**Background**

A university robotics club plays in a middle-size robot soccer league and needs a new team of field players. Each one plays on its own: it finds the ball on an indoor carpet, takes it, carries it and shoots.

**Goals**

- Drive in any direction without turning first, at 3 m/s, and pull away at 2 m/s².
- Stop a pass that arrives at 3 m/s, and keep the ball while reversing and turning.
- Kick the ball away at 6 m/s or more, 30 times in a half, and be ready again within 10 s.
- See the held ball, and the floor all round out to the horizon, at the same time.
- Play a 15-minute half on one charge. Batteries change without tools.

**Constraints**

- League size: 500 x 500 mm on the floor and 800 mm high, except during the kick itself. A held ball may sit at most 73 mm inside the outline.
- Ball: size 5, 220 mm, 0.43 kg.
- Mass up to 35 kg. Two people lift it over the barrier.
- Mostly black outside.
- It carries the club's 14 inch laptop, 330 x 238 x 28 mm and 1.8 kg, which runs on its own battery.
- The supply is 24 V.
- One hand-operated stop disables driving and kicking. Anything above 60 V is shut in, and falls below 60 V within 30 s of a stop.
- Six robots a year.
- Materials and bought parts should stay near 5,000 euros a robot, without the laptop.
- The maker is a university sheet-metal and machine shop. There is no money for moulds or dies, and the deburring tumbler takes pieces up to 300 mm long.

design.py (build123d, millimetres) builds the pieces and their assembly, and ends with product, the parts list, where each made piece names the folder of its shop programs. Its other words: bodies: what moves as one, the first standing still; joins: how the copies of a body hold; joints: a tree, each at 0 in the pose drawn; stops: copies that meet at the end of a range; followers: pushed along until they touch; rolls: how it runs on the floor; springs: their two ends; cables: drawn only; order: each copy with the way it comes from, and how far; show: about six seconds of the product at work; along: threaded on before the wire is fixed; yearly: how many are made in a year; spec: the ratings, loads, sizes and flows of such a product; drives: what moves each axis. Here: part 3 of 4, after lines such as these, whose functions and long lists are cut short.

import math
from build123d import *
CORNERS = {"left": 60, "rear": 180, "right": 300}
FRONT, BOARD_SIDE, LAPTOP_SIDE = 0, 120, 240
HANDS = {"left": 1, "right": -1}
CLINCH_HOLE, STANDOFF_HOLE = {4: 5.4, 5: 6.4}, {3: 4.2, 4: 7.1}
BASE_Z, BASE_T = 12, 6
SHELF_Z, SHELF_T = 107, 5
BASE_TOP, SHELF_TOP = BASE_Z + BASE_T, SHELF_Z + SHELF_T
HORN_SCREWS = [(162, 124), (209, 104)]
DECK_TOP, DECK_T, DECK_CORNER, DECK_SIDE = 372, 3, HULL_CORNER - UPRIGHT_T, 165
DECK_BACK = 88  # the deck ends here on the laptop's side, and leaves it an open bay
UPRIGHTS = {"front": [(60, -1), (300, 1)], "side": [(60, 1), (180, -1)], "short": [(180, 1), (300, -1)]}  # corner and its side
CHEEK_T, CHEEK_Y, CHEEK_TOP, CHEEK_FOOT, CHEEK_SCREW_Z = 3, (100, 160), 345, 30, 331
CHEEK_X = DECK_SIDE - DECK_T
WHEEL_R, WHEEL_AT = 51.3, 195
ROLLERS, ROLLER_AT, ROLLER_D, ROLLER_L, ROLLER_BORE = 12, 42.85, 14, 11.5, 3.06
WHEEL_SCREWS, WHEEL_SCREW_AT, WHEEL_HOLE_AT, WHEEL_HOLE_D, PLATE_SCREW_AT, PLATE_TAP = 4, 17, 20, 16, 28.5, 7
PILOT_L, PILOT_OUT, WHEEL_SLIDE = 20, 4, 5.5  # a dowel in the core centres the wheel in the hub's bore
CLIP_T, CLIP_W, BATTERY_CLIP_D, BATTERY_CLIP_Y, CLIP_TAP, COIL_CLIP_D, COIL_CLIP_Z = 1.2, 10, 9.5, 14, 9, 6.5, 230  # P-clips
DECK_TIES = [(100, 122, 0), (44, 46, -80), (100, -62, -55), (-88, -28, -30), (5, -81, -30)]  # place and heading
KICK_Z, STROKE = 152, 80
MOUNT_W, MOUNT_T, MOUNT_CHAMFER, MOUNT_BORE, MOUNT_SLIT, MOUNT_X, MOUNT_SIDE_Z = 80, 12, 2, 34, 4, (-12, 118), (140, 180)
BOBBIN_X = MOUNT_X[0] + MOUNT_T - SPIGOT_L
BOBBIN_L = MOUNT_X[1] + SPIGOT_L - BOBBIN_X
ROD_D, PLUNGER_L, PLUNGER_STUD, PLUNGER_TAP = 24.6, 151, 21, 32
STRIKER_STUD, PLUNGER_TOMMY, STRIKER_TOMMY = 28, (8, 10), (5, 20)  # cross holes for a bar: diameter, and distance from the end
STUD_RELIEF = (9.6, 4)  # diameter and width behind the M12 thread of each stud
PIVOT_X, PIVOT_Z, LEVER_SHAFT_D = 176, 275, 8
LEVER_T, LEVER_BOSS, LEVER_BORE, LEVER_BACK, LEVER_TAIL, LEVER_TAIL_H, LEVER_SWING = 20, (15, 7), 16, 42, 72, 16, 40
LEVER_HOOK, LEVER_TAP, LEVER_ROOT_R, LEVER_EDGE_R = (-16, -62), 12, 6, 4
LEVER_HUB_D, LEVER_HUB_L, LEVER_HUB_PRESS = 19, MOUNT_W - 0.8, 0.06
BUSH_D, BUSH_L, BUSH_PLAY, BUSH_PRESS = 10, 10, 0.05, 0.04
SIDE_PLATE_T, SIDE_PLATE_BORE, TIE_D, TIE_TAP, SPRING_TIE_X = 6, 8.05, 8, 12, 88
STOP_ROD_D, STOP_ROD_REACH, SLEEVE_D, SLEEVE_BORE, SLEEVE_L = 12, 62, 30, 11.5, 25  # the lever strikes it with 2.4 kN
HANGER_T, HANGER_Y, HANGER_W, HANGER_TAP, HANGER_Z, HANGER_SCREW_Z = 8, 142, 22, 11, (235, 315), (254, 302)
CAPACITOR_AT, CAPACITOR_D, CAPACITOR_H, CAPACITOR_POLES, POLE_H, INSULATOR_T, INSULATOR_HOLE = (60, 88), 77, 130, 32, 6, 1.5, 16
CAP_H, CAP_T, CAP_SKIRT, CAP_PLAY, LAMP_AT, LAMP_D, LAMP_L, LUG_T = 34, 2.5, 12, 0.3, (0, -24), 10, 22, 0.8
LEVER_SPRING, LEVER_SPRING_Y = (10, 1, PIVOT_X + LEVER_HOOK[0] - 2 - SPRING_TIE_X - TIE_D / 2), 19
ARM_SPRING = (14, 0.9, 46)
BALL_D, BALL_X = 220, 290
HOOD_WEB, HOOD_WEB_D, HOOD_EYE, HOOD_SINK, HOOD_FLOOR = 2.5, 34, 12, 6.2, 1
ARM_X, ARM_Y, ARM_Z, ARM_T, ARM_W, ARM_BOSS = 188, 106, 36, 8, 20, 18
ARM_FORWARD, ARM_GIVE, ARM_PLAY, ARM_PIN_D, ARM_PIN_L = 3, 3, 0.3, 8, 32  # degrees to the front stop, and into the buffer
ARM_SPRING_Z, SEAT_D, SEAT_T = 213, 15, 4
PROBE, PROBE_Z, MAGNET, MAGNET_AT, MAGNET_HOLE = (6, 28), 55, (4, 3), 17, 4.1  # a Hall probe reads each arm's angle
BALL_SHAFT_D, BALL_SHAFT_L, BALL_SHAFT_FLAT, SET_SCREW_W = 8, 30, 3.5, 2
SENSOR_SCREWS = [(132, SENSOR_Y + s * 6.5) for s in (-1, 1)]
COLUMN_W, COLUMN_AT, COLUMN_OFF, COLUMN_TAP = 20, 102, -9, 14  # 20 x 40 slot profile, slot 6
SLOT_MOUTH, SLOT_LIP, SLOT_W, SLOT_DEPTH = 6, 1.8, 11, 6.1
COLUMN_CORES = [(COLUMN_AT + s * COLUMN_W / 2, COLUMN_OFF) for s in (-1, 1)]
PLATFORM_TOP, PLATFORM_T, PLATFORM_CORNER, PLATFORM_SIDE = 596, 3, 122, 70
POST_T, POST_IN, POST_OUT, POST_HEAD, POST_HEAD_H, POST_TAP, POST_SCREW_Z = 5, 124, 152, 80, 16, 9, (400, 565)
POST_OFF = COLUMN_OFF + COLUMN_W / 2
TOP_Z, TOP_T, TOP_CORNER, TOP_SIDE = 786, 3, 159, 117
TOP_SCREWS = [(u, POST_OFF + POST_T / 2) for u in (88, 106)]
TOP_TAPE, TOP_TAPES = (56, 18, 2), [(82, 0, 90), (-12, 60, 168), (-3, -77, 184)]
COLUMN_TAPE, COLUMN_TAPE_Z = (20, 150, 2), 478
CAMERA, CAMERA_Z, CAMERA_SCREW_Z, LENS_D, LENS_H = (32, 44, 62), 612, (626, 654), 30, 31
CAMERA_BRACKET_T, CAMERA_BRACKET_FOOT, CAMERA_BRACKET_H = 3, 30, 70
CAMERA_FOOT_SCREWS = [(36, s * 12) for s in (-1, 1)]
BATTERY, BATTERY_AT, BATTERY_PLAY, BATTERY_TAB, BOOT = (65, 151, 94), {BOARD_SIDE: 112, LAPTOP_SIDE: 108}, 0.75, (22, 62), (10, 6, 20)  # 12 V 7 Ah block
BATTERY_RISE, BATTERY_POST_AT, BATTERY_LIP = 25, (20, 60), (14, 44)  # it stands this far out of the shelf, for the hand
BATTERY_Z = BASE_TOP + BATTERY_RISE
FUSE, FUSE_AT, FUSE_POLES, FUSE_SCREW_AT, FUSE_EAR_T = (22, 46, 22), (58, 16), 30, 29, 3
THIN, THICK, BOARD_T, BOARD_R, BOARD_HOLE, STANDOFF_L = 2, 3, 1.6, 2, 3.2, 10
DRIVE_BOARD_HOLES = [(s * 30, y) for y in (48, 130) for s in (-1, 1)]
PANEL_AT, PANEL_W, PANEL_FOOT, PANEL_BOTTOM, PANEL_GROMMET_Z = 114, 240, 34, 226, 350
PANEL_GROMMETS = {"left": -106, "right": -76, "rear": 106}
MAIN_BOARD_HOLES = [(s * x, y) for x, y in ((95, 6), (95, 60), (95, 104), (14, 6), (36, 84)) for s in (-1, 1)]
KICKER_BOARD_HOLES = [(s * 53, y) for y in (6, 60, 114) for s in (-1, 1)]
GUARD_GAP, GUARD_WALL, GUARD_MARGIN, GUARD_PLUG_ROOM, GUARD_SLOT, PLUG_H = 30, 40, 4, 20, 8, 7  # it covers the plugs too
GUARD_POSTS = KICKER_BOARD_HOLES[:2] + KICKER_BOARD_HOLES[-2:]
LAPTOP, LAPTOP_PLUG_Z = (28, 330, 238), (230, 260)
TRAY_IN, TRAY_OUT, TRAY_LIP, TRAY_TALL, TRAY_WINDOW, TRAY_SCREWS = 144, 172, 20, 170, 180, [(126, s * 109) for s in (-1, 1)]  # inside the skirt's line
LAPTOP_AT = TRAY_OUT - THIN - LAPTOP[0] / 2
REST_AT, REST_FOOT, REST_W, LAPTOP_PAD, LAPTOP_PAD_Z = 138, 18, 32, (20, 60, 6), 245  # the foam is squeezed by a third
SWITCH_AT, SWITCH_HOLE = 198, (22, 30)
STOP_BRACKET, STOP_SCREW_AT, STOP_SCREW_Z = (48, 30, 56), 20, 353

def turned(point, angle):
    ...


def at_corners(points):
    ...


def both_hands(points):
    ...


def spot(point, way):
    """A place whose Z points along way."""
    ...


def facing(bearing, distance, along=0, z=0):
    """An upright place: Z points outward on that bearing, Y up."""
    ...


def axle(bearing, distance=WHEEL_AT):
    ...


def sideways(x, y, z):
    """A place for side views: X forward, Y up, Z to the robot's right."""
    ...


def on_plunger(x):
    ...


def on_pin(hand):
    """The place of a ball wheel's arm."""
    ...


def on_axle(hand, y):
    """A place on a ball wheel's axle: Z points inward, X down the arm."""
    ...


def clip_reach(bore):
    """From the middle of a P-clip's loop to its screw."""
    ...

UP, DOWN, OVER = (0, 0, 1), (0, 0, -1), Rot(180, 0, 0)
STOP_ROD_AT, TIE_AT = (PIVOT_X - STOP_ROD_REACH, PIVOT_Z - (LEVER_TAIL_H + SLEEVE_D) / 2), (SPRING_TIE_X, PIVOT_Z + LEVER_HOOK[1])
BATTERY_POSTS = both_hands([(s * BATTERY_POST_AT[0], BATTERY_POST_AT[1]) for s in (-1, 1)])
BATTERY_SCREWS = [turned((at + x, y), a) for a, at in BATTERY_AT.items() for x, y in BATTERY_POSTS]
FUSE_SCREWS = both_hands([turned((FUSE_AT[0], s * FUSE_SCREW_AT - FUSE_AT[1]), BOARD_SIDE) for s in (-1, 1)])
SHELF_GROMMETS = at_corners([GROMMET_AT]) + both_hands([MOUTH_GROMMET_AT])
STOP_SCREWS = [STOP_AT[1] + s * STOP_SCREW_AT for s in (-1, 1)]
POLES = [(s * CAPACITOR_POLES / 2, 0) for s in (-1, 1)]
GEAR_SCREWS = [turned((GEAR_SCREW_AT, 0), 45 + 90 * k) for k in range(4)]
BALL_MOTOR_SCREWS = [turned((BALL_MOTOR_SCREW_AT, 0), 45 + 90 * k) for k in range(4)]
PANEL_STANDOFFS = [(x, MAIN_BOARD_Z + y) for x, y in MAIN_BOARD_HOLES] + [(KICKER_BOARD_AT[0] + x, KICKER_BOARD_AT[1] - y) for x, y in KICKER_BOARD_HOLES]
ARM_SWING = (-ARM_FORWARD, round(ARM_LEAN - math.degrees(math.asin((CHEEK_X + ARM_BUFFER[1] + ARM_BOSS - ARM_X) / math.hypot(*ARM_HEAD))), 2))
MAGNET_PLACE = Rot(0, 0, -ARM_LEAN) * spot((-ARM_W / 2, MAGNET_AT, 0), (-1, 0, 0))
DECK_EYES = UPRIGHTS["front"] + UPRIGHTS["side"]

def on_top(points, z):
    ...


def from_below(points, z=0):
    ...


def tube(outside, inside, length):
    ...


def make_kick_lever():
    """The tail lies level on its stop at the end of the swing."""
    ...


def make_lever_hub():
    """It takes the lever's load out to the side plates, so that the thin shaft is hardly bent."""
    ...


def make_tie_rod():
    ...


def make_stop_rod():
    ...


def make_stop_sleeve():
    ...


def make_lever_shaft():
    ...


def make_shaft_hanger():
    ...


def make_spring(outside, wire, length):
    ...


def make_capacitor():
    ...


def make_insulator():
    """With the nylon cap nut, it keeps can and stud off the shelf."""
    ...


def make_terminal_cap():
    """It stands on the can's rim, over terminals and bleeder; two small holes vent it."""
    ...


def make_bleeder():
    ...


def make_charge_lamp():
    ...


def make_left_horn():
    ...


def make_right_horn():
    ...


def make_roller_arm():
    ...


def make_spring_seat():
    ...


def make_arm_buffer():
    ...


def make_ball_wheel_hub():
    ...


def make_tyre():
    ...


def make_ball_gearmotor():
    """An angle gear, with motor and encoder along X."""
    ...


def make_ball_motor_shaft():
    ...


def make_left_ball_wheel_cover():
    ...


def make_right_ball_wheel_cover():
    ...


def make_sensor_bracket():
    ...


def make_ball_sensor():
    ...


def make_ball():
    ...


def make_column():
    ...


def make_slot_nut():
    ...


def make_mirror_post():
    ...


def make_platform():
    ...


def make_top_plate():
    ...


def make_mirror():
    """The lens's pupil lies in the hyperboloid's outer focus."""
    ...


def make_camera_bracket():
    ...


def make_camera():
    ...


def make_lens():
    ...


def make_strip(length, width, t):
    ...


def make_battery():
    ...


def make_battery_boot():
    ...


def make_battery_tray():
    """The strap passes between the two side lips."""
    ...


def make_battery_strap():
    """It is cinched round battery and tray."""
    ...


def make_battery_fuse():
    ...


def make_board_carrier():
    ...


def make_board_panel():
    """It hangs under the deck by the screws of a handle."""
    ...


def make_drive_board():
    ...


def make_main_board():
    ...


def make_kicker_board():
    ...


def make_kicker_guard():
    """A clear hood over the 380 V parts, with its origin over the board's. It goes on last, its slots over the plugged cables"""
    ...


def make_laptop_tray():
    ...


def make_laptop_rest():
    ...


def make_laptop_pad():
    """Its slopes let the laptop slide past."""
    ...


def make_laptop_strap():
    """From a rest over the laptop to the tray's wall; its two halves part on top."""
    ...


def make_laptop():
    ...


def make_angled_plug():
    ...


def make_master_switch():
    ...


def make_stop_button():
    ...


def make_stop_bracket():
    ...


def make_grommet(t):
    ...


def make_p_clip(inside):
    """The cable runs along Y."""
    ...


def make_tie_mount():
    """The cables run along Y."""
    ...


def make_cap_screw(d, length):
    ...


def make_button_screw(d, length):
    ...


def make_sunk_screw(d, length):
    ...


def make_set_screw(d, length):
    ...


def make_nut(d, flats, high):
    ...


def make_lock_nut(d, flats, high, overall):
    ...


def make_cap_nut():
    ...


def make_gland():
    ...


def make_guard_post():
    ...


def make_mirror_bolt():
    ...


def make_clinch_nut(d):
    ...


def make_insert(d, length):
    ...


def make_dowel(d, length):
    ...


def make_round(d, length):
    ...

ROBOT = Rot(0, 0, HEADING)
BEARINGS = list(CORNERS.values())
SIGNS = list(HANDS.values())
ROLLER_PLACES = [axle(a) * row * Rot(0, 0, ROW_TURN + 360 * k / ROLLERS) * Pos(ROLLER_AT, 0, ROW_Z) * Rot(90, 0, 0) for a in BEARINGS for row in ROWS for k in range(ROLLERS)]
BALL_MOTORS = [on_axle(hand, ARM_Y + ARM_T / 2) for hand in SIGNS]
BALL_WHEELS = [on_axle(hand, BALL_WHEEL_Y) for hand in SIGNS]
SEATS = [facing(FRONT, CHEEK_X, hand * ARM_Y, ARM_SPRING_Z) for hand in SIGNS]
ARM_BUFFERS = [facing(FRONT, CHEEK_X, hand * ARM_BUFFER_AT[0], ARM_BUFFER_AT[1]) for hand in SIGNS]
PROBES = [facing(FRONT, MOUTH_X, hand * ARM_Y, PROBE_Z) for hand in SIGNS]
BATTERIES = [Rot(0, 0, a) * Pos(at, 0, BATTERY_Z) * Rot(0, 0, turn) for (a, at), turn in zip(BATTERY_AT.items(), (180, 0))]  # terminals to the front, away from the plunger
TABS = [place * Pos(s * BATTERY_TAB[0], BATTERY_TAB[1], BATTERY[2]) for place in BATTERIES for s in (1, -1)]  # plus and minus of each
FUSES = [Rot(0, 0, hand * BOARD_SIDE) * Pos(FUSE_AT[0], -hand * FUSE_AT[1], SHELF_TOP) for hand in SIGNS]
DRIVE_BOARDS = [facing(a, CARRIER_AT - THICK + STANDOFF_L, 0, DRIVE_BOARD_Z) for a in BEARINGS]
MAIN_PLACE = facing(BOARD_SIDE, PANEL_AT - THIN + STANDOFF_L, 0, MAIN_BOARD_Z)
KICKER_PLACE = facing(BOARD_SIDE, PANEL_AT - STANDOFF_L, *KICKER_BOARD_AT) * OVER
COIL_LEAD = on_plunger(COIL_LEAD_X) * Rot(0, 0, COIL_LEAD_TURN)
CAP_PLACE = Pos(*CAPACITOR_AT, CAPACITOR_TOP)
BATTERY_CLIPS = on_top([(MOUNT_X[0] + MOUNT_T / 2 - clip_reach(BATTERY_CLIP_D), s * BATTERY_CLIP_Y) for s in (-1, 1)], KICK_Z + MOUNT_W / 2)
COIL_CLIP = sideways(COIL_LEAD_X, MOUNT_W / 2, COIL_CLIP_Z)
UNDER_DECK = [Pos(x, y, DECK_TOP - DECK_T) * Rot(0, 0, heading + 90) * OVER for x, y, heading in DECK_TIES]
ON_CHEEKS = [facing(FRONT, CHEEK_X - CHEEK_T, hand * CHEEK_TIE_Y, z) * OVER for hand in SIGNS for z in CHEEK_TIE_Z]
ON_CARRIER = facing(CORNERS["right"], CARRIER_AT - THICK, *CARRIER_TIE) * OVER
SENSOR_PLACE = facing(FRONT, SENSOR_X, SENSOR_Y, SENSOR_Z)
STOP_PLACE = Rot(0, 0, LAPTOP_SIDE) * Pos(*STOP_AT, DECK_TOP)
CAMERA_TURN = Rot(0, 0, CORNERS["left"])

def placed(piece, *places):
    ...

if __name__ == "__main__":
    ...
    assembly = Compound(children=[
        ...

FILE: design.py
        *placed(make_tie_rod(), sideways(TIE_AT[0], 0, TIE_AT[1])),  # Tie rod
        *placed(make_cap_screw(4, 14), *[spot((TIE_AT[0], hand * (MOUNT_W / 2 + SIDE_PLATE_T), TIE_AT[1]), (0, hand, 0)) for hand in SIGNS]),  # Tie screw
        *placed(make_stop_rod(), sideways(STOP_ROD_AT[0], 0, STOP_ROD_AT[1])),  # Stop rod
        *placed(make_stop_sleeve(), sideways(STOP_ROD_AT[0], SLEEVE_L / 2, STOP_ROD_AT[1])),  # Stop sleeve
        *placed(make_kick_lever(), sideways(PIVOT_X, 0, PIVOT_Z)),  # Kick lever
        *placed(make_lever_hub(), sideways(PIVOT_X, 0, PIVOT_Z)),  # Lever hub
        *placed(tube(BUSH_D + BUSH_PRESS, LEVER_SHAFT_D + BUSH_PLAY, BUSH_L), *[spot((PIVOT_X, hand * LEVER_HUB_L / 2, PIVOT_Z), (0, -hand, 0)) for hand in SIGNS]),  # Lever bush
        *placed(make_lever_shaft(), sideways(PIVOT_X, 0, PIVOT_Z)),  # Lever shaft
        *placed(make_cap_screw(4, 25), spot((PIVOT_X + LEVER_HOOK[0], LEVER_T / 2 + 15, PIVOT_Z + LEVER_HOOK[1]), (0, 1, 0))),  # Spring post
        *placed(make_nut(4, 7, 3.2), spot((PIVOT_X + LEVER_HOOK[0], LEVER_T / 2, PIVOT_Z + LEVER_HOOK[1]), (0, 1, 0))),  # Spring post nut
        *placed(make_spring(*LEVER_SPRING), facing(FRONT, SPRING_TIE_X + TIE_D / 2, LEVER_SPRING_Y, TIE_AT[1])),  # Lever spring
        *placed(make_shaft_hanger(), *[sideways(0, hand * (HANGER_Y + HANGER_T / 2), 0) for hand in SIGNS]),  # Shaft hanger
        *placed(make_cap_screw(4, 12), *[facing(FRONT, CHEEK_X - CHEEK_T, hand * (HANGER_Y + HANGER_T / 2), z) * OVER for hand in SIGNS for z in HANGER_SCREW_Z]),  # Hanger screw
        *placed(make_button_screw(4, 16), *[spot((PIVOT_X, hand * (HANGER_Y + HANGER_T), PIVOT_Z), (0, hand, 0)) for hand in SIGNS]),  # Shaft screw
        *placed(make_insulator(), Pos(*CAPACITOR_AT, SHELF_TOP)),  # Capacitor insulator
        *placed(make_capacitor(), Pos(*CAPACITOR_AT, SHELF_TOP + INSULATOR_T)),  # Capacitor
        *placed(make_cap_nut(), *from_below([CAPACITOR_AT], SHELF_Z)),  # Capacitor nut
        *placed(make_bleeder(), CAP_PLACE * Pos(0, 0, POLE_H)),  # Bleeder
        *placed(make_button_screw(5, 8), *[CAP_PLACE * place for place in on_top(POLES, POLE_H + LUG_T)]),  # Terminal screw
        *placed(make_terminal_cap(), CAP_PLACE),  # Terminal cap
        *placed(make_gland(), CAP_PLACE * Pos(0, 0, CAP_H + CAP_T)),  # Cap gland
        *placed(make_nut(12, 18, 6), CAP_PLACE * Pos(0, 0, CAP_H) * OVER),  # Gland nut
        *placed(make_charge_lamp(), CAP_PLACE * Pos(*LAMP_AT, CAP_H + CAP_T)),  # Charge lamp

        *placed(make_left_horn(), Pos()),  # Left horn
        *placed(make_right_horn(), Pos()),  # Right horn
        *placed(make_insert(4, 8), *from_below(both_hands(HORN_SCREWS), BASE_TOP)),  # Horn insert
        *placed(make_sunk_screw(4, 14), *from_below(both_hands(HORN_SCREWS), BASE_Z)),  # Horn screw
        *placed(make_roller_arm(), *[on_pin(hand) for hand in SIGNS]),  # Roller arm
        *placed(tube(BUSH_D + BUSH_PRESS, ARM_PIN_D + BUSH_PLAY, BUSH_L), *[on_pin(hand) * side * Pos(0, 0, ARM_T / 2 + ARM_PLAY) for hand in SIGNS for side in (OVER, Pos())]),  # Arm bush
        *placed(make_dowel(ARM_PIN_D, ARM_PIN_L), *[on_pin(hand) * Pos(0, 0, -ARM_PIN_L / 2) for hand in SIGNS]),  # Arm pin
        *placed(make_round(*MAGNET), *[on_pin(hand) * MAGNET_PLACE * OVER for hand in SIGNS]),  # Arm magnet
        *placed(make_round(*PROBE), *PROBES),  # Arm sensor
        *placed(make_arm_buffer(), *ARM_BUFFERS),  # Arm buffer
        *placed(make_lock_nut(4, 7, 3.2, 5), *[place * Pos(0, 0, -CHEEK_T) * OVER for place in ARM_BUFFERS]),  # Arm buffer nut
        *placed(make_ball_gearmotor(), *BALL_MOTORS),  # Ball gearmotor
        *placed(make_ball_motor_shaft(), *BALL_MOTORS),  # Ball motor shaft
        *placed(make_left_ball_wheel_cover(), on_axle(HANDS["left"], ARM_Y - ARM_T / 2)),  # Left ball wheel cover
        *placed(make_right_ball_wheel_cover(), on_axle(HANDS["right"], ARM_Y - ARM_T / 2)),  # Right ball wheel cover
        *placed(make_button_screw(3, 14), *[place * Pos(*p, ARM_T + HOOD_FLOOR) for place in BALL_MOTORS for p in BALL_MOTOR_SCREWS]),  # Ball motor screw
        *placed(make_ball_wheel_hub(), *BALL_WHEELS),  # Ball wheel hub
        *placed(make_set_screw(4, 6), *[place * spot((BALL_SHAFT_FLAT + 6, 0, SET_SCREW_W), (1, 0, 0)) for place in BALL_WHEELS]),  # Hub set screw
        *placed(make_tyre(), *BALL_WHEELS),  # Ball wheel tyre
        *placed(make_spring(*ARM_SPRING), *[place * Pos(0, 0, SEAT_T) for place in SEATS]),  # Arm spring
        *placed(make_spring_seat(), *SEATS),  # Spring seat
        *placed(make_insert(3, 6), *[place * OVER for place in SEATS]),  # Seat insert
        *placed(make_cap_screw(3, 8), *[place * Pos(0, 0, -CHEEK_T) * OVER for place in SEATS]),  # Seat screw
        *placed(make_sensor_bracket(), Pos(0, 0, SHELF_TOP)),  # Sensor bracket
        *placed(make_button_screw(4, 8), *on_top(SENSOR_SCREWS, SHELF_TOP + THIN)),  # Sensor bracket screw
        *placed(make_ball_sensor(), SENSOR_PLACE),  # Ball sensor
        *placed(make_nut(12, 18, 6), SENSOR_PLACE, SENSOR_PLACE * Pos(0, 0, -THIN) * OVER),  # Sensor nut

        *placed(make_column(), *[Rot(0, 0, a) * Pos(COLUMN_AT, COLUMN_OFF, DECK_TOP) for a in BEARINGS]),  # Column
        *placed(make_cap_screw(5, 14), *from_below(at_corners(COLUMN_CORES), DECK_TOP - DECK_T)),  # Column screw
        *placed(make_mirror_post(), *[Rot(0, 0, a) * sideways(0, POST_OFF + POST_T / 2, 0) for a in BEARINGS]),  # Mirror post
        *placed(make_slot_nut(), *[Rot(0, 0, a) * sideways(COLUMN_CORES[1][0], POST_OFF - SLOT_LIP, z) * OVER for a in BEARINGS for z in POST_SCREW_Z]),  # Slot nut
        *placed(make_button_screw(4, 10), *[Rot(0, 0, a) * sideways(COLUMN_CORES[1][0], POST_OFF + POST_T, z) * OVER for a in BEARINGS for z in POST_SCREW_Z]),  # Post screw
        *placed(make_strip(*COLUMN_TAPE), *[Rot(0, 0, a) * sideways(COLUMN_CORES[1][0], COLUMN_OFF - COLUMN_W / 2, COLUMN_TAPE_Z) for a in BEARINGS]),  # Column tape
        *placed(make_platform(), Pos(0, 0, PLATFORM_TOP - PLATFORM_T)),  # Platform
        *placed(make_cap_screw(5, 14), *on_top(at_corners(COLUMN_CORES[:1]), PLATFORM_TOP)),  # Platform screw
        *placed(make_clinch_nut(4), *[CAMERA_TURN * place for place in from_below(CAMERA_FOOT_SCREWS, PLATFORM_TOP - PLATFORM_T)]),  # Platform nut
        *placed(make_camera_bracket(), CAMERA_TURN * Pos(0, 0, PLATFORM_TOP)),  # Camera bracket
        *placed(make_button_screw(4, 10), *[CAMERA_TURN * place for place in on_top(CAMERA_FOOT_SCREWS, PLATFORM_TOP + CAMERA_BRACKET_T)]),  # Camera foot screw
        *placed(make_camera(), CAMERA_TURN * Pos(0, 0, CAMERA_Z)),  # Camera
        *placed(make_button_screw(3, 8), *[facing(CORNERS["left"], CAMERA[0] / 2 + CAMERA_BRACKET_T, 0, z) for z in CAMERA_SCREW_Z]),  # Camera screw
        *placed(make_lens(), Pos(0, 0, CAMERA_Z + CAMERA[2])),  # Lens
        *placed(make_top_plate(), Pos(0, 0, TOP_Z - TOP_T)),  # Top plate
        *placed(tube(7, 3.2, 0.5), *on_top(at_corners(TOP_SCREWS), TOP_Z)),  # Top washer
        *placed(make_cap_screw(3, 10), *on_top(at_corners(TOP_SCREWS), TOP_Z + 0.5)),  # Top screw
        *placed(make_strip(*TOP_TAPE), *[Pos(x, y, TOP_Z) * Rot(0, 0, a) for x, y, a in TOP_TAPES]),  # Top tape
        *placed(make_mirror(), Pos(0, 0, TOP_Z - TOP_T)),  # Mirror
        *placed(tube(16, 8.4, 1.6), Pos(0, 0, TOP_Z)),  # Mirror washer
        *placed(make_mirror_bolt(), Pos(0, 0, TOP_Z + 1.6)),  # Mirror bolt

        *placed(make_battery(), *BATTERIES),  # Battery
        *placed(make_battery_boot(), *TABS),  # Battery boot
        *placed(make_battery_tray(), *[place * Pos(0, 0, -THIN) for place in BATTERIES]),  # Battery tray
        *placed(tube(STANDOFF_HOLE[4], 4, BATTERY_RISE), *[place * post for place in BATTERIES for post in from_below(BATTERY_POSTS)]),  # Battery standoff
        *placed(make_sunk_screw(4, 14), *from_below(BATTERY_SCREWS, BASE_Z)),  # Battery tray screw
        *placed(make_battery_strap(), *BATTERIES),  # Battery strap
        *placed(make_battery_fuse(), *FUSES),  # Battery fuse
        *placed(make_cap_screw(4, 8), *on_top(FUSE_SCREWS, SHELF_TOP + FUSE_EAR_T)),  # Fuse screw
        *placed(make_board_carrier(), *[Rot(0, 0, a) * Pos(0, 0, SHELF_TOP) for a in BEARINGS]),  # Board carrier
        *placed(make_drive_board(), *DRIVE_BOARDS),  # Drive board
        *placed(make_board_panel(), Rot(0, 0, BOARD_SIDE) * Pos(0, 0, DECK_TOP - DECK_T)),  # Board panel
        *placed(make_main_board(), MAIN_PLACE),  # Main board
        *placed(make_kicker_board(), KICKER_PLACE),  # Kicker board
        *placed(tube(STANDOFF_HOLE[3], 3, STANDOFF_L), *[place * Pos(*p, -STANDOFF_L) for place in DRIVE_BOARDS for p in DRIVE_BOARD_HOLES]),  # Carrier standoff
        *placed(make_cap_screw(3, 8), *[place * Pos(*p, BOARD_T) for place in DRIVE_BOARDS for p in DRIVE_BOARD_HOLES]),  # Drive board screw
        *placed(tube(STANDOFF_HOLE[3], 3, STANDOFF_L), *[place * Pos(*p, -STANDOFF_L) for place, holes in ((MAIN_PLACE, MAIN_BOARD_HOLES), (KICKER_PLACE, KICKER_BOARD_HOLES)) for p in holes]),  # Panel standoff
        *placed(make_cap_screw(3, 8), *[place * Pos(*p, BOARD_T) for place, holes in ((MAIN_PLACE, MAIN_BOARD_HOLES), (KICKER_PLACE, KICKER_BOARD_HOLES[2:-2])) for p in holes]),  # Panel board screw
        *placed(make_guard_post(), *[KICKER_PLACE * Pos(*p, BOARD_T) for p in GUARD_POSTS]),  # Guard post
        *placed(make_kicker_guard(), KICKER_PLACE * Pos(0, 0, BOARD_T + GUARD_GAP + THIN)),  # Kicker guard
        *placed(make_button_screw(3, 6), *[KICKER_PLACE * Pos(*p, BOARD_T + GUARD_GAP + THIN) for p in GUARD_POSTS]),  # Guard screw
        *placed(make_laptop_tray(), Rot(0, 0, LAPTOP_SIDE) * Pos(0, 0, SHELF_TOP)),  # Laptop tray
        *placed(make_laptop_rest(), *[Rot(0, 0, LAPTOP_SIDE) * Pos(0, y, SHELF_TOP + THIN) for _, y in TRAY_SCREWS]),  # Laptop rest
        *placed(make_cap_screw(4, 10), *on_top([turned(p, LAPTOP_SIDE) for p in TRAY_SCREWS], SHELF_TOP + THIN + THICK)),  # Tray screw
        *placed(make_laptop_pad(), *[Rot(0, 0, LAPTOP_SIDE) * sideways(REST_AT, y, LAPTOP_PAD_Z) * Rot(0, 0, -90) for _, y in TRAY_SCREWS]),  # Laptop pad

        *placed(make_laptop_strap(), *[Rot(0, 0, LAPTOP_SIDE) * Pos(0, y, SHELF_TOP) for _, y in TRAY_SCREWS]),  # Laptop strap
        *placed(make_laptop(), Rot(0, 0, LAPTOP_SIDE) * Pos(LAPTOP_AT, 0, SHELF_TOP + THIN)),  # Laptop
        *placed(make_angled_plug(), *[Rot(0, 0, LAPTOP_SIDE) * Pos(LAPTOP_AT - 4, -LAPTOP[1] / 2, z) for z in LAPTOP_PLUG_Z]),  # Laptop plug
        *placed(make_master_switch(), CAMERA_TURN * Pos(SWITCH_AT, 0, DECK_TOP)),  # Master switch
        *placed(make_stop_bracket(), Rot(0, 0, LAPTOP_SIDE) * Pos(0, 0, DECK_TOP)),  # Stop bracket
        *placed(make_button_screw(4, 10), *[facing(LAPTOP_SIDE, DECK_BACK + THICK, y, STOP_SCREW_Z) for y in STOP_SCREWS]),  # Stop bracket screw
        *placed(make_clinch_nut(4), *[facing(LAPTOP_SIDE, DECK_BACK - DECK_T, y, STOP_SCREW_Z) * OVER for y in STOP_SCREWS]),  # Stop bracket nut
        *placed(make_stop_button(), STOP_PLACE),  # Stop button
        *placed(make_nut(22, 27, 5), STOP_PLACE * Pos(0, 0, -THICK) * OVER),  # Stop button nut
        *placed(make_grommet(SHELF_T), *on_top(SHELF_GROMMETS, SHELF_TOP)),  # Shelf grommet
        *placed(make_grommet(DECK_T), Pos(0, 0, DECK_TOP), Pos(0, 0, PLATFORM_TOP)),  # Tower grommet
        *placed(make_grommet(THIN), *[facing(BOARD_SIDE, PANEL_AT, x, PANEL_GROMMET_Z) for x in PANEL_GROMMETS.values()]),  # Panel grommet
        *placed(make_p_clip(BATTERY_CLIP_D), *BATTERY_CLIPS),  # Battery lead clip
        *placed(make_p_clip(COIL_CLIP_D), COIL_CLIP),  # Coil lead clip
        *placed(make_button_screw(4, 10), *[place * Pos(clip_reach(d), 0, 2 * CLIP_T) for d, places in ((BATTERY_CLIP_D, BATTERY_CLIPS), (COIL_CLIP_D, [COIL_CLIP])) for place in places]),  # Clip screw
        *placed(make_tie_mount(), *UNDER_DECK, *ON_CHEEKS, ON_CARRIER),  # Tie mount
        *placed(make_ball(), Pos(BALL_X, 0, BALL_D / 2)),  # Ball
    ])


# ---------------------------------------------------------------- product

def point(place):
    """A place or point of the robot's frame, in the product's."""
    return [round(v, 3) for v in (ROBOT * (place if isinstance(place, Location) else Pos(*place))).position]


def way(place):
    """The Z axis of a place, or a direction, in the product's frame."""
    return [round(v, 5) for v in Plane(ROBOT * (place if isinstance(place, Location) else spot((0, 0, 0), place))).z_dir]


def copies(name, count, group=0):
    """The names of a group of count copies."""
    return [f"{name}-{group * count + k + 1}" for k in range(count)]


def thread(d, pitch, start, end, male=False):
    return {"male": male, "d": d, "pitch": pitch, "from": list(start), "to": list(end)}


def made(names, material, finish):
    return {name: {"folder": name.lower().replace(" ", "_"), "material": material, "finish": finish} for name in names.split(", ")}


def bought(names, kind, finish=None, **more):
    return {name: {"bought": kind, **({"finish": finish} if finish else {}), **more} for name in names.split(", ")}


def put(names, direction=None, travel=30, **more):
    step = {"put": names.split(", ") if isinstance(names, str) else names, **more}
    return {**step, "from": way(direction), "travel": travel} if direction else step


def group(name, *steps):
    return {"group": name, "steps": list(steps)}


AHEAD, ASTERN, BLACK, ANODISED = (1, 0, 0), (-1, 0, 0), "#141416 paint", "#141416 anodised"
WHEEL_UNIT = "gear motor: brushed DC 24 V 150 W, 40 x 71, planetary gearhead 42 mm 12:1, encoder 256 pulses"
BALL_UNIT = "gear motor: brushed DC 24 V 20 W, 28 mm, angle gearhead 5:1 with an 8 mm shaft in ball bearings, 1500 rpm, encoder, flying lead"

PIECES = {
    **made("Base plate, Skirt post, Side plate, Roller arm, Mirror post, Ball wheel hub", "aluminium 6061-T6", ANODISED),
    **made("Shelf, Motor bracket, Bearing block, Corner arch, Wheel core, Coil mount, Shaft hanger, Platform, Top plate", "aluminium 6061-T6", "aluminium"),
    "Front upright": {"folder": "upright", "material": "aluminium 6061-T6", "finish": ANODISED},
    "Side upright": {"folder": "upright", "material": "aluminium 6061-T6", "finish": "aluminium"},
    **made("Wheel hub, Wheel plate, Stop rod", "aluminium 7075-T6", "aluminium"),
    **made("Kick lever, Lever hub", "aluminium 7075-T6", ANODISED),
    **made("Skirt, Deck, Left cheek, Right cheek", "aluminium 5052-H32", BLACK),
    **made("Camera bracket, Board panel, Sensor bracket, Stop bracket", "aluminium 5052-H32", ANODISED),
    **made("Board carrier, Battery tray, Laptop tray, Laptop rest", "aluminium 5052-H32", "aluminium"),
    **made("Column", "aluminium 6063-T6", ANODISED),
    **made("Roller", "brass C360", "brass"),
    **made("Handle", "mild steel S235", BLACK),
    **made("Plunger, Stop washer, Tail stop", "mild steel S235", "zinc steel"),
    **made("Tie rod", "stainless steel 303", "stainless steel"),
    **made("Lever shaft", "stainless steel 420", "stainless steel"),  # ground bar, bought quenched and tempered
    **made("Mirror", "aluminium 6061-T6", "polished aluminium"),
    **made("Plunger spring, Lever spring", "stainless steel 304", "stainless steel"),
    **made("Arm spring", "spring steel", "blackened steel"),
    **made("Bobbin", "acetal (POM)", "black plastic"),
    **made("Striker", "PA6", "white plastic"),
    **made("Left horn, Right horn, Left ball wheel cover, Right ball wheel cover, Spring seat, Terminal cap", "PA12", "black plastic"),
    **made("Bumper, Laptop pad", "foam", "black rubber"),
    **made("Ball wheel tyre", "TPU", "black rubber"),
    **made("Buffer, Stop sleeve", "rubber NBR", "black rubber"),
    **made("Kicker guard, Coil cover", "PC", "clear"),
    **made("Drive board, Main board, Kicker board", "FR4", "#1f7a4d plastic"),
    **bought("Wheel gearmotor", WHEEL_UNIT, "blackened steel", grams=780, threads=[thread(4, 0.7, (*p, 0), (*p, -10)) for p in GEAR_SCREWS]),
    **bought("Gearhead shaft", WHEEL_UNIT, "steel", grams=60),
    **bought("Wheel encoder", WHEEL_UNIT, "black plastic", grams=15),
    **bought("Ball gearmotor", BALL_UNIT, "blackened steel", grams=200, threads=[thread(3, 0.5, (*p, 0), (*p, -7)) for p in BALL_MOTOR_SCREWS]),
    **bought("Ball motor shaft", BALL_UNIT, "steel", grams=21),
    **bought("Bearing inner ring, Bearing outer ring", "BEARING 6805"),
    **bought("Key", "parallel key DIN 6885 A 4x4x20", "steel", material="steel", grams=2.4),
    **bought("Hub circlip", "retaining clip DIN 471 for a 25 shaft", "blackened steel", material="spring steel", grams=2, flexible=True),
    **bought("Wheel pilot", "ISO2338 12x20"),
    **bought("Roller pin", "ISO2338 3x18"),
    **bought("Block dowel", "pull dowel ISO 8735 6 x 16, M4", "steel", material="steel", grams=3),
    **bought("Arm pin", "ISO2338 8x32"),
    **bought("Arm magnet", "MAGNET 4x3"),
    **bought("Arm sensor", "linear Hall sensor probe 6 x 28, 5 V 10 mA, flying lead", "black plastic", grams=3),
    **bought("Arm buffer", "rubber buffer 15 x 20 with M4 stud", "black rubber", material="rubber", grams=7, threads=[thread(4, 0.7, (0, 0, 0), (0, 0, -10), True)]),
    **bought("Arm buffer nut", "ISO10511 M4"),
    **bought("Roller O-ring", "O-ring 8 x 4, NBR 90 Shore A, stretched", "black rubber", material="rubber NBR", grams=0.6),
    **bought("Lever bush, Arm bush", "sintered bronze bush 8 x 10 x 10", "bronze", material="bronze", grams=2),
    **bought("Coil", "enamelled copper wire 1 mm, 276 m: 1800 turns, 6 ohm, 50 mH", "#8a4424 paint", material="copper", grams=1930),
    **bought("Coil fuse", "thermal fuse 84 C 20 A", "white plastic", grams=2),
    **bought("Capacitor", "electrolytic capacitor 4700 uF 450 V, 77 x 130, sleeved, M12 stud", "black plastic", grams=770,
             threads=[thread(12, 1.75, (0, 0, 0), (0, 0, -16), True)] + [thread(5, 0.8, (*p, CAPACITOR_H + POLE_H), (*p, CAPACITOR_H + POLE_H - 9)) for p in POLES]),
    **bought("Capacitor insulator", "nylon shoulder washer for a 77 mm capacitor", "white plastic", material="PA6", grams=8),
    **bought("Bleeder", "wirewound resistor 47 kohm 7 W with ring lugs", "white plastic", grams=8),
    **bought("Charge lamp", "neon indicator 400 V 0.4 W with its resistor", "clear", grams=3),
    **bought("Cap gland", "GLAND M12"),
    **bought("Gland nut", "ISO4035 M12x1.5"),
    **bought("Battery boot", "fully insulated receptacle 6.3 for 6 mm2", "#d8b021 plastic", material="PA6", grams=2),
    **bought("Battery fuse", "MIDI fuse 32 V 60 A in a covered holder", "black plastic", grams=35),
    **bought("Battery strap, Laptop strap", "hook and loop strap, 25 wide", "black plastic", material="fabric", grams=6),
    **bought("Battery lead clip", "nylon P-clip, bore 9.5", "black plastic", material="PA6", grams=0.8),
    **bought("Coil lead clip", "nylon P-clip, bore 6.5", "black plastic", material="PA6", grams=0.6),
    **bought("Tie mount", "self-adhesive mount 19 x 19 with a cable tie", "black plastic", material="PA6", grams=1.3),
    **bought("Battery", "sealed lead battery 12 V 7 Ah, 151 x 65 x 94", "dark grey plastic", grams=2200),
    **bought("Laptop", "laptop 14 inch with its own battery and WLAN", "#b9bcc4 plastic", grams=1800),
    **bought("Laptop plug", "right-angle plug of a USB or FireWire cable", "black plastic", grams=6),
    **bought("Camera", "FireWire colour camera, 1/2 inch sensor, C-mount, 12 V 2 W", "black paint", grams=130,
             threads=[thread(25.4, 0.794, (0, 0, CAMERA[2]), (0, 0, CAMERA[2] - 6))] + [thread(3, 0.5, (CAMERA[0] / 2, 0, z - CAMERA_Z), (CAMERA[0] / 2 - 7, 0, z - CAMERA_Z)) for z in CAMERA_SCREW_Z]),
    **bought("Lens", "C-mount lens 4 mm", "black paint", grams=55, threads=[thread(25.4, 0.794, (0, 0, 0), (0, 0, -4), True)]),
    **bought("Ball sensor", "optical proximity sensor M12, 24 V 20 mA", "steel", grams=20, threads=[thread(12, 1, (0, 0, 14), (0, 0, -22), True)]),
    **bought("Master switch", "snap-in rocker switch 24 V 16 A, cut-out 30 x 22", "white plastic", material="PA6", grams=12),
    **bought("Stop button", "latching stop button 22 mm, head 40, 1 NC, 24 V 3 A", "red plastic", grams=40, threads=[thread(22, 1.5, (0, 0, 0), (0, 0, -14), True)]),
    **bought("Stop button nut", "panel nut M22 x 1.5", "black plastic", grams=2, threads=[thread(22, 1.5, (0, 0, 0), (0, 0, 5))]),
    **bought("Shelf grommet", "split rubber grommet 16 x 5, bore 12", "black rubber", material="rubber", grams=1.2),
    **bought("Tower grommet", "split rubber grommet 16 x 3, bore 12", "black rubber", material="rubber", grams=1),
    **bought("Panel grommet", "split rubber grommet 16 x 2, bore 12", "black rubber", material="rubber", grams=1),
    **bought("Guard post", "nylon hexagon spacer M3 x 30, male and female", "white plastic", material="PA6", grams=1, threads=[thread(3, 0.5, (0, 0, 0), (0, 0, -6), True), thread(3, 0.5, (0, 0, GUARD_GAP), (0, 0, GUARD_GAP - 7))]),
    **bought("Top tape", "self-adhesive hook tape 18 x 56", "#e9e4d2 plastic", material="fabric", grams=0.6),
    **bought("Column tape", "self-adhesive hook tape 20 x 150", "#55575a plastic", material="fabric", grams=1.8),
    **bought("Slot nut", "slot nut M4 for slot 6", "zinc steel", material="steel", grams=3, threads=[thread(4, 0.7, (0, 0, 1.2), (0, 0, -3.7))]),
    **bought("Ball", "football size 5", "#f0570f plastic", grams=430, prop=True),
    **bought("Tail nut", "ISO7040 M12"),
    **bought("Capacitor nut", "nylon cap nut M12", "white plastic", material="PA6", grams=4, threads=[thread(12, 1.75, (0, 0, 0), (0, 0, 12))]),
    **bought("Spring post nut", "ISO4032 M4"),
    **bought("Sensor nut", "ISO4035 M12x1"),
    **bought("Deck nut", "CLINCH M5"),
    **bought("Cheek nut, Platform nut, Stop bracket nut", "CLINCH M4"),
    **bought("Carrier standoff, Panel standoff", "STANDOFF M3x10"),
    **bought("Battery standoff", "STANDOFF M4x25"),
    **bought("Horn insert", "INSERT M4x8"),
    **bought("Seat insert", "INSERT M3x6"),
    **bought("Top washer", "ISO7089 M3"),
    **bought("Mirror washer", "ISO7089 M8"),
    **bought("Mirror bolt", "ISO4017 M8x16"),
    **bought("Hub set screw", "ISO4026 M4x6"),
    **bought("Base screw, Upright screw", "ISO10642 M5x16"),
    **bought("Horn screw, Battery tray screw", "ISO10642 M4x14"),
    **bought("Shelf screw, Mount screw, Side plate screw", "ISO4762 M5x16"),
    **bought("Column screw, Platform screw, Tail stop screw", "ISO4762 M5x14", "blackened steel"),
    **bought("Cheek foot screw, Fuse screw", "ISO4762 M4x8"),
    **bought("Handle screw, Tray screw", "ISO4762 M4x10"),
    **bought("Panel screw, Hanger screw", "ISO4762 M4x12"),
    **bought("Tie screw, Bracket screw", "ISO4762 M4x14"),
    **bought("Spring post", "ISO4762 M4x25"),
    **bought("Seat screw, Drive board screw, Panel board screw", "ISO4762 M3x8"),
    **bought("Top screw", "ISO4762 M3x10", "blackened steel"),
    **bought("Terminal screw", "ISO7380 M5x8"),
    **bought("Deck screw", "ISO7380 M5x12"),
    **bought("Arch screw", "ISO7380 M5x16"),
    **bought("Skirt screw, Sensor bracket screw", "ISO7380 M4x8", "blackened steel"),
    **bought("Gearhead screw, Cheek top screw, Post screw, Camera foot screw, Stop bracket screw, Clip screw", "ISO7380 M4x10", "blackened steel"),
    **bought("Shaft screw", "ISO7380 M4x16"),
    **bought("Wheel screw", "ISO7380 M4x30"),
    **bought("Guard screw", "ISO7380 M3x6"),
    **bought("Camera screw, Wheel plate screw", "ISO7380 M3x8"),
    **bought("Ball motor screw", "ISO7380 M3x14"),
}
PIECES["Plunger"]["threads"] = [thread(12, 1.75, (0, 0, PLUNGER_L), (0, 0, PLUNGER_L - PLUNGER_TAP)), thread(12, 1.75, (0, 0, -STUD_RELIEF[1]), (0, 0, -PLUNGER_STUD), True)]
PIECES["Striker"]["threads"] = [thread(12, 1.75, (0, 0, -STUD_RELIEF[1]), (0, 0, -STRIKER_STUD), True)]

WHEELS, ROW_NAMES = list(CORNERS), ("inner", "outer")
ROLLER_NAMES = [f"{wheel} {row} roller {k + 1}" for wheel in WHEELS for row in ROW_NAMES for k in range(ROLLERS)]

BODIES = {
    "frame": ["Base plate-1"],
    **{f"{name} wheel": [*[f"{piece}-{i + 1}" for piece in ("Wheel hub", "Gearhead shaft", "Key", "Hub circlip", "Wheel core", "Wheel pilot")], *copies("Bearing inner ring", 2, i),
                         *copies("Wheel plate", 2, i), *copies("Wheel plate screw", 2 * WHEEL_SCREWS, i), *copies("Wheel screw", WHEEL_SCREWS, i), *copies("Roller pin", 2 * ROLLERS, i)] for i, name in enumerate(WHEELS)},
    **{name: [f"Roller-{k + 1}", *copies("Roller O-ring", 2, k)] for k, name in enumerate(ROLLER_NAMES)},
    "plunger": ["Plunger-1", "Striker-1", "Stop washer-1", "Tail nut-1"],
    "lever": ["Kick lever-1", "Lever hub-1", "Lever bush-1", "Lever bush-2", "Spring post-1", "Spring post nut-1"],
    **{f"{name} arm": [f"Roller arm-{i + 1}", f"{name.title()} ball wheel cover-1", f"Arm pin-{i + 1}", f"Arm magnet-{i + 1}", f"Ball gearmotor-{i + 1}", *copies("Ball motor screw", 4, i)] for i, name in enumerate(HANDS)},
    **{f"{name} ball wheel": [f"{piece}-{i + 1}" for piece in ("Ball wheel hub", "Ball motor shaft", "Hub set screw", "Ball wheel tyre")] for i, name in enumerate(HANDS)},
    "ball": ["Ball-1"],
}


def hinge(name, on, place, **more):
    return {"name": name, "type": "hinge", "on": on, "moves": name, "at": point(place), "axis": way(place), **more}


JOINTS = [
    *[hinge(f"{name} wheel", "frame", axle(a)) for name, a in CORNERS.items()],
    {"name": "kick", "type": "slide", "on": "frame", "moves": "plunger", "at": point(on_plunger(BOBBIN_X + BOBBIN_L / 2)), "axis": way(AHEAD), "range": [0, STROKE]},
    hinge("lever", "frame", sideways(PIVOT_X, 0, PIVOT_Z), range=[0, LEVER_SWING]),
    *[hinge(f"{name} arm", "frame", on_pin(hand), range=list(ARM_SWING)) for name, hand in HANDS.items()],
    *[hinge(f"{name} ball wheel", f"{name} arm", place) for name, place in zip(HANDS, BALL_WHEELS)],
    {"name": "ball", "type": "slide", "on": "frame", "moves": "ball", "at": point((BALL_X, 0, BALL_D / 2)), "axis": way(AHEAD), "range": [0, 400], "loose": True},  # the ball is free: it spins, and a kick lobs it
    *[hinge(name, f"{name.split()[0]} wheel", place) for name, place in zip(ROLLER_NAMES, ROLLER_PLACES)],
]


def each(names, other, how):
    return [[name, other, how] for name in names]


def pairs(first, second, count, how, per=1):
    """Joins per copies of first to each of count copies of second."""
    return [[name, f"{second}-{k + 1}", how] for k in range(count) for name in copies(first, per, k)]


TIES = copies("Tie mount", len(UNDER_DECK) + len(ON_CHEEKS) + 1)

# The screws of wheels, ball wheels and kicker, and the striker's stud, get threadlocker, which is no join here
JOINS = [
    *each(copies("Block dowel", 6), "Base plate-1", "press"),
    *each(copies("Deck nut", 4) + copies("Stop bracket nut", 2), "Deck-1", "press"),
    *each(copies("Platform nut", 2), "Platform-1", "press"),
    *each(copies("Panel standoff", len(PANEL_STANDOFFS)), "Board panel-1", "press"),
    *pairs("Carrier standoff", "Board carrier", 3, "press", 4),
    *[[f"Cheek nut-{i + 1}", f"{name.title()} cheek-1", "press"] for i, name in enumerate(HANDS)],
    *[[insert, f"{name.title()} horn-1", "press"] for i, name in enumerate(HANDS) for insert in copies("Horn insert", 2, i)],
    *pairs("Seat insert", "Spring seat", 2, "press"),
    *pairs("Arm pin", "Roller arm", 2, "press"),
    *pairs("Battery standoff", "Battery tray", 2, "press", 4),
    *pairs("Battery boot", "Battery", 2, "press", 2),
    *pairs("Ball wheel tyre", "Ball wheel hub", 2, "press"),
    *pairs("Bearing inner ring", "Wheel hub", 3, "press", 2),
    *pairs("Wheel pilot", "Wheel core", 3, "press"),
    *pairs("Key", "Gearhead shaft", 3, "press"),  # a P9 keyseat
    ["Lever hub-1", "Kick lever-1", "press"],
    *each(copies("Lever bush", 2), "Lever hub-1", "press"),
    ["Stop sleeve-1", "Stop rod-1", "press"],
    *each(copies("Laptop plug", 2), "Laptop-1", "press"),  # the sockets' own springs hold them
    *pairs("Bumper", "Skirt", 2, "glue"),
    *pairs("Column tape", "Column", 3, "glue"),
    *pairs("Laptop pad", "Laptop rest", 2, "glue"),
    *pairs("Laptop strap", "Laptop rest", 2, "glue"),
    *each(copies("Laptop strap", 2), "Laptop tray-1", "glue"),
    *pairs("Arm magnet", "Roller arm", 2, "glue"),
    *[[bush, f"{name.title()} horn-1", "glue"] for i, name in enumerate(HANDS) for bush in copies("Arm bush", 2, i)],
    *[[f"Arm sensor-{i + 1}", f"{name.title()} horn-1", "glue"] for i, name in enumerate(HANDS)],
    *[[mount, host, "glue"] for mount, host in zip(TIES, ["Deck-1"] * len(DECK_TIES) + ["Left cheek-1"] * 2 + ["Right cheek-1"] * 2 + ["Board carrier-3"])],
    ["Coil fuse-1", "Coil-1", "glue"],
    ["Terminal cap-1", "Capacitor-1", "glue"],
    ["Charge lamp-1", "Terminal cap-1", "glue"],
    *pairs("Battery strap", "Battery", 2, "tie"),
    *pairs("Battery", "Battery tray", 2, "rests"),
    *each(copies("Top tape", 3), "Top plate-1", "glue"),
    ["Buffer-1", "Coil mount-1", "glue"],
    ["Buffer-2", "Tail stop-1", "glue"],
    ["Coil-1", "Bobbin-1", "linked"],
    ["Master switch-1", "Deck-1", "snap"],
    ["Laptop-1", "Laptop tray-1", "rests"],
]


def out(bearing, sign=1):
    return (*turned((sign, 0), bearing), 0)


def along(place, sign=1):
    return tuple(Plane(place).z_dir * sign)


def roller_steps(wheel, row):
    """Each roller gets its two O-rings and its pin, and is laid into the core."""
    steps = []
    for k in range((2 * wheel + row) * ROLLERS, (2 * wheel + row + 1) * ROLLERS):
        place = ROLLER_PLACES[k]
        steps.append(group(ROLLER_NAMES[k], put(f"Roller-{k + 1}"), *[put(ring, along(place, s), 8) for ring, s in zip(copies("Roller O-ring", 2, k), (-1, 1))], put(f"Roller pin-{k + 1}", place, 18)))
        steps.append(put("@" + ROLLER_NAMES[k], out(BEARINGS[wheel], 2 * row - 1), 14))
    return steps


def drive_steps(i):
    """The bearings are pressed by their inner rings, with the hub's flange on the press table."""
    n, outward, inward = i + 1, out(BEARINGS[i]), out(BEARINGS[i], -1)
    return [
        group(f"motor {n}", put(f"Wheel gearmotor-{n}, Gearhead shaft-{n}, Wheel encoder-{n}"), put(f"Key-{n}", out(BEARINGS[i] + 90), 20), put(f"Motor bracket-{n}", outward, 45),
              put(copies("Gearhead screw", 4, i), outward)),
        group(f"drive {n}", put(f"Bearing block-{n}"), put(f"Wheel hub-{n}", outward), *[put(f"Bearing inner ring-{k}, Bearing outer ring-{k}", inward, 25) for k in (2 * n - 1, 2 * n)],
              put(f"Hub circlip-{n}", inward, 10), put(f"@motor {n}", inward, 40), put(copies("Bracket screw", 4, i), inward, 20)),
        put(f"@drive {n}", UP, 40), put(f"Corner arch-{n}", UP, 10)]


def wheel_steps(i):
    """A wheel is complete in itself; it comes up through its well and slides onto the hub."""
    n, outward, inward = i + 1, out(BEARINGS[i]), out(BEARINGS[i], -1)
    rows = [[*roller_steps(i, row), put(f"Wheel plate-{2 * i + row + 1}", side, 12), put(copies("Wheel plate screw", WHEEL_SCREWS, 2 * i + row), side, 12)] for row, side in enumerate((inward, outward))]
    return [
        group(f"wheel {n}", put(f"Wheel core-{n}"), put(f"Wheel pilot-{n}", inward, 20), *rows[0], *rows[1]),
        put(f"@wheel {n}", path=[point(out(BEARINGS[i], WHEEL_SLIDE)), [0, 0, -2 * WHEEL_R]]), put(copies("Wheel screw", WHEEL_SCREWS, i), outward, 40)]


def arm_steps(i):
    n, horn_name, wheel, up_the_arm = i + 1, f"{list(HANDS)[i].title()} horn-1", BALL_WHEELS[i], BALL_WHEELS[i] * Rot(0, -90, 0)
    return [
        group(f"ball wheel {n}", put(f"Roller arm-{n}"), put(f"Arm magnet-{n}", on_pin(1) * MAGNET_PLACE, 6), put(f"Ball gearmotor-{n}, Ball motor shaft-{n}", along(wheel, -1), 35),
              put(f"{list(HANDS)[i].title()} ball wheel cover-1", wheel, 40), put(copies("Ball motor screw", 4, i), wheel, 20), put(f"Ball wheel hub-{n}", wheel), put(f"Hub set screw-{n}", along(up_the_arm, -1), 20), put(f"Ball wheel tyre-{n}", wheel, 35)),
        group(f"horn {n}", put(horn_name), put(copies("Horn insert", 2, i), DOWN, 12), put(f"Arm sensor-{n}", ASTERN, 35), put(f"@ball wheel {n}", up_the_arm, 50),
              put(f"Arm pin-{n}", along(wheel, -1), 50), *[put(bush, side, 35) for bush, side in zip(copies("Arm bush", 2, i), (LEFT, RIGHT))]),
        put(f"@horn {n}", AHEAD, 160), put(copies("Horn screw", 2, i), DOWN, 20)]


def cheek_steps(i):
    n, side = i + 1, (0, SIGNS[i], 0)
    return [
        group(f"seat {n}", put(f"Spring seat-{n}"), put(f"Seat insert-{n}", ASTERN, 10)),
        group(f"cheek {n}", put(f"{list(HANDS)[i].title()} cheek-1"), put(f"Cheek nut-{n}", ASTERN, 10), put(f"Shaft hanger-{n}", AHEAD, 10), put(copies("Hanger screw", 2, i), ASTERN, 20),
              put(f"@seat {n}", AHEAD, 10), put(f"Seat screw-{n}", ASTERN, 15), put(f"Arm spring-{n}", AHEAD, 15), put(f"Arm buffer-{n}", AHEAD, 15), put(f"Arm buffer nut-{n}", ASTERN, 12),
              put(TIES[len(DECK_TIES) + 2 * i:][:2], ASTERN, 10)),
        put(f"@cheek {n}", side, 100), put(copies("Cheek foot screw", 2, i), UP, 20), put(f"Shaft screw-{n}", side, 25)]


def column_steps(i):
    n = i + 1
    return [
        group(f"column {n}", put(f"Column-{n}"), put(f"Slot nut-{2 * n - 1}", DOWN, 45), put(f"Slot nut-{2 * n}", UP, 45), put(f"Column tape-{n}", out(BEARINGS[i] - 90), 10)),
        put(f"@column {n}", UP, 20), put(copies("Column screw", 2, i), DOWN, 20)]


def carrier_steps(i):
    n, outward = i + 1, out(BEARINGS[i])
    return [
        group(f"driver {n}", put(f"Board carrier-{n}"), put(copies("Carrier standoff", 4, i), out(BEARINGS[i], -1), 15), put(f"Drive board-{n}", outward, 10), put(copies("Drive board screw", 4, i), outward, 15)),
        put(f"@driver {n}", UP, 30)]


LEFT, RIGHT, OUTWARD, INWARD = (0, 1, 0), (0, -1, 0), out(BOARD_SIDE), out(BOARD_SIDE, -1)
OUTER, PANEL_POSTS, BOARD_SCREWS = len(MAIN_BOARD_HOLES), copies("Panel standoff", len(PANEL_STANDOFFS)), copies("Panel board screw", len(PANEL_STANDOFFS) - len(GUARD_POSTS))
ORDER = [
    put("Base plate-1"), put(copies("Block dowel", 6), UP, 15),
    *[step for i in range(2) for step in (group(f"tray {i + 1}", put(f"Battery tray-{i + 1}"), put(copies("Battery standoff", 4, i), UP)), put(f"@tray {i + 1}", UP, 10))],
    put(copies("Battery tray screw", 8), DOWN, 20),
    *[step for i in range(3) for step in drive_steps(i)], put(copies("Base screw", 6) + copies("Arch screw", 6), DOWN, 20),
    group("solenoid", put("Bobbin-1"), put("Coil-1", in_place="wound"), put("Coil fuse-1", COIL_LEAD * Rot(0, 90, 0), 10), put("Coil cover-1", AHEAD, 130),
          put("Coil mount-1", ASTERN, 20), put("Coil mount-2", AHEAD, 20), put("Buffer-1", ASTERN, 10), put(copies("Battery lead clip", 2), UP, 10), put(copies("Clip screw", 2), UP, 15),
          group("rod", put("Plunger-1"), put("Striker-1", AHEAD, 35), put("Stop washer-1", ASTERN, 25), put("Tail nut-1", ASTERN, 20), put("Plunger spring-1", AHEAD, 260)), put("@rod", ASTERN, 180),
          group("side", put("Side plate-1"), put("Coil lead clip-1", RIGHT, 10), put("Clip screw-3", RIGHT, 15)),
          put("@side", LEFT, 20), group("stop", put("Stop rod-1"), put("Stop sleeve-1", RIGHT, 60)), put("@stop", RIGHT, 90), put("Tie rod-1", RIGHT, 90),
          put(copies("Side plate screw", 4, 0), LEFT, 20), put("Tie screw-1", LEFT, 20), put("Side plate-2", RIGHT, 10), put(copies("Side plate screw", 4, 1), RIGHT, 20), put("Tie screw-2", RIGHT, 20),
          group("lever", put("Kick lever-1"), put("Lever hub-1", RIGHT, 60), put("Lever bush-1", LEFT, 15), put("Lever bush-2", RIGHT, 15),
                group("post", put("Spring post-1"), put("Spring post nut-1", RIGHT, 15)), put("@post", LEFT, 15)),
          put("@lever", AHEAD, 80), put("Lever shaft-1", LEFT, 200), put("Lever spring-1", UP, 120)),
    group("shelf", put("Shelf-1"), put(copies("Shelf grommet", len(SHELF_GROMMETS)), UP, 10), put("Tail stop-1", UP, 10), put(copies("Tail stop screw", 2), UP, 15),
          put(copies("Battery fuse", 2), UP, 10), put(copies("Fuse screw", 4), UP, 15),
          group("kicker", put("@solenoid"), put("Buffer-2", ASTERN, 20)), put("@kicker", UP, 100), put(copies("Mount screw", 4), DOWN, 20),
          group("cap", put("Terminal cap-1"), put("Cap gland-1", UP, 12), put("Gland nut-1", DOWN, 50), put("Charge lamp-1", UP)),
          group("store", put("Capacitor-1"), put("Bleeder-1", UP, 10), put(copies("Terminal screw", 2), UP, 15), put("@cap", UP)),
          put("Capacitor insulator-1", UP, 10), put("@store", UP, 20), put("Capacitor nut-1", DOWN, 15),
          put("Sensor bracket-1", UP, 10), put(copies("Sensor bracket screw", 2), UP, 15),
          group("sensor", put("Ball sensor-1"), put("Sensor nut-1", AHEAD, 20)), put("@sensor", AHEAD, 40), put("Sensor nut-2", ASTERN, 32)),
    put("@shelf", UP, 100), *[step for i in range(2) for step in cheek_steps(i)], *[step for i in range(3) for step in carrier_steps(i)], put(copies("Shelf screw", 12), UP, 20),
    put(TIES[-1], out(CORNERS["right"], -1), 10), *[step for i in range(3) for step in wheel_steps(i)],
    *[step for i in range(2) for step in arm_steps(i)],
    *[put(f"{name}-{k + 1}", out(a), 10) for kind, name in (("front", "Front upright"), ("side", "Side upright"), ("short", "Skirt post")) for k, (a, _) in enumerate(UPRIGHTS[kind])],
    *[put(copies("Upright screw", 4, i), out(a), 20) for i, a in enumerate(BEARINGS)],
    *[step for i in range(2) for step in (put(f"Skirt-{i + 1}", out(SIGNS[i] * 90), 80), put(f"Bumper-{i + 1}", out(SIGNS[i] * 90), 80))],
    *[put(copies("Skirt screw", 4, i), out(a), 25) for i, a in enumerate(BEARINGS)],
    put("Laptop tray-1", UP, 20),
    *[step for n in (1, 2) for step in (group(f"rest {n}", put(f"Laptop rest-{n}"), put(f"Laptop pad-{n}", out(LAPTOP_SIDE), 10)), put(f"@rest {n}", UP, 20))], put(copies("Tray screw", 2), UP, 15),
    group("tower", put("Deck-1"), *[put(f"Deck nut-{k + 1}", out(a, -1), 6) for k, (a, _) in enumerate(DECK_EYES)], put(copies("Stop bracket nut", 2), out(LAPTOP_SIDE, -1), 6),
          put("Tower grommet-1", UP, 10), put("Master switch-1", UP, 35), put(copies("Handle", 2), UP, 10), put(copies("Handle screw", 2), DOWN, 15),
          *[step for i in range(3) for step in column_steps(i)], put(TIES[:len(DECK_TIES)], DOWN, 10),
          group("panel", put("Board panel-1"), put(PANEL_POSTS[:OUTER], INWARD, 15), put(PANEL_POSTS[OUTER:], OUTWARD, 15), put(copies("Panel grommet", len(PANEL_GROMMETS)), OUTWARD, 10),
                put("Main board-1", OUTWARD, 15), put(BOARD_SCREWS[:OUTER], OUTWARD, 15), put("Kicker board-1", INWARD, 15), put(BOARD_SCREWS[OUTER:] + copies("Guard post", 4), INWARD, 15)),
          put("@panel", DOWN, 40), put(copies("Panel screw", 2), DOWN, 15),
          put("Stop bracket-1", out(LAPTOP_SIDE), 10), put(copies("Stop bracket screw", 2), out(LAPTOP_SIDE), 12), put("Stop button-1", UP, 40), put("Stop button nut-1", DOWN, 35),
          group("camera", put("Camera-1"), put("Lens-1", UP, 10), put("Camera bracket-1", out(CORNERS["left"]), 10), put(copies("Camera screw", 2), out(CORNERS["left"]), 12)),
          group("platform", put("Platform-1"), put("Tower grommet-2", UP, 10), put(copies("Platform nut", 2), DOWN, 6), put("@camera", UP, 15), put(copies("Camera foot screw", 2), UP, 15)),
          put("@platform", UP, 40), put(copies("Platform screw", 3), UP, 20),
          *[step for i, a in enumerate(BEARINGS) for step in (put(f"Mirror post-{i + 1}", out(a + 90), 45), put(copies("Post screw", 2, i), out(a + 90), 15))],
          group("head", put("Top plate-1"), put("Mirror-1", DOWN, 10), put("Mirror washer-1", UP, 10), put("Mirror bolt-1", UP, 20), put(copies("Top tape", 3), UP, 10)),
          put("@head", UP, 50), put(copies("Top washer", 6), UP, 10), put(copies("Top screw", 6), UP, 15)),
    put("@tower", UP, 200), *[put(f"Deck screw-{k + 1}", out(a), 15) for k, (a, _) in enumerate(DECK_EYES)], put(copies("Cheek top screw", 2), AHEAD, 15),
    put("Kicker guard-1", path=[point(p) for p in (out(BOARD_SIDE, -42), out(BOARD_SIDE + 90, 18), (0, 0, -14), out(LAPTOP_SIDE + 20, 330))]),
    put(copies("Guard screw", 4), path=[point(p) for p in (out(BOARD_SIDE, -10), (0, 0, -10), out(LAPTOP_SIDE + 15, 330))]),
    *[put(f"Battery-{i + 1}", path=[point((0, 0, SHELF_TOP - BATTERY_Z + over)), point(out(side, 120))]) for i, (side, over) in enumerate(zip(BATTERY_AT, (2, TRAY_LIP + 2)))],
    *[put(strap, in_place="tied") for strap in copies("Battery strap", 2)], *[put(copies("Battery boot", 2, i), path=[point((0, 0, 10)), point(out(side, 120))]) for i, side in enumerate(BATTERY_AT)],
    put("Laptop-1", UP, 260), *[put(strap, in_place="tied") for strap in copies("Laptop strap", 2)], put(copies("Laptop plug", 2), out(LAPTOP_SIDE - 90), 15),
    put("Ball-1", AHEAD, 150),
]

DRIBBLE = -30

# ---------------------------------------------------------------- cables

RED, DARK, GREY, PALE = "#c0281e plastic", "black rubber", "#a9abad plastic", "#d9d6cc plastic"


def on(bearing, *points):
    """Points given as distance, offset to the left and height on a bearing."""
    return [(*turned(p[:2], bearing), p[2]) for p in points]


def socket(board, at):
    return board * Pos(*at, BOARD_T)


def cable(d, finish, start, end, corners, body="frame"):
    """start and end: a terminal, and how far the cable runs straight out of it. Each corner is rounded as widely as its legs allow."""
    (first, lead), (last, tail) = start, end
    line = [first.position, (first * Pos(0, 0, lead)).position, *map(Vector, corners), (last * Pos(0, 0, tail)).position, last.position]
    legs = [b - a for a, b in zip(line, line[1:])]
    room = [leg.length * (0.9 if k in (0, len(legs) - 1) else 0.5) for k, leg in enumerate(legs)]
    stops = [(line[0], legs[0])]
    for k in range(1, len(legs)):
        ease = min(room[k - 1], room[k], 12 * d)
        stops += [(line[k] - legs[k - 1].normalized() * ease, legs[k - 1]), (line[k] + legs[k].normalized() * ease, legs[k])]
    stops = [a for a, b in zip(stops, stops[1:] + [(line[-1], None)]) if (a[0] - b[0]).length > 2] + [(line[-1], legs[-1])]
    return {"d": d, "finish": finish, "through": [["frame" if k else body, point(p), way(leg)] for k, (p, leg) in enumerate(stops)]}
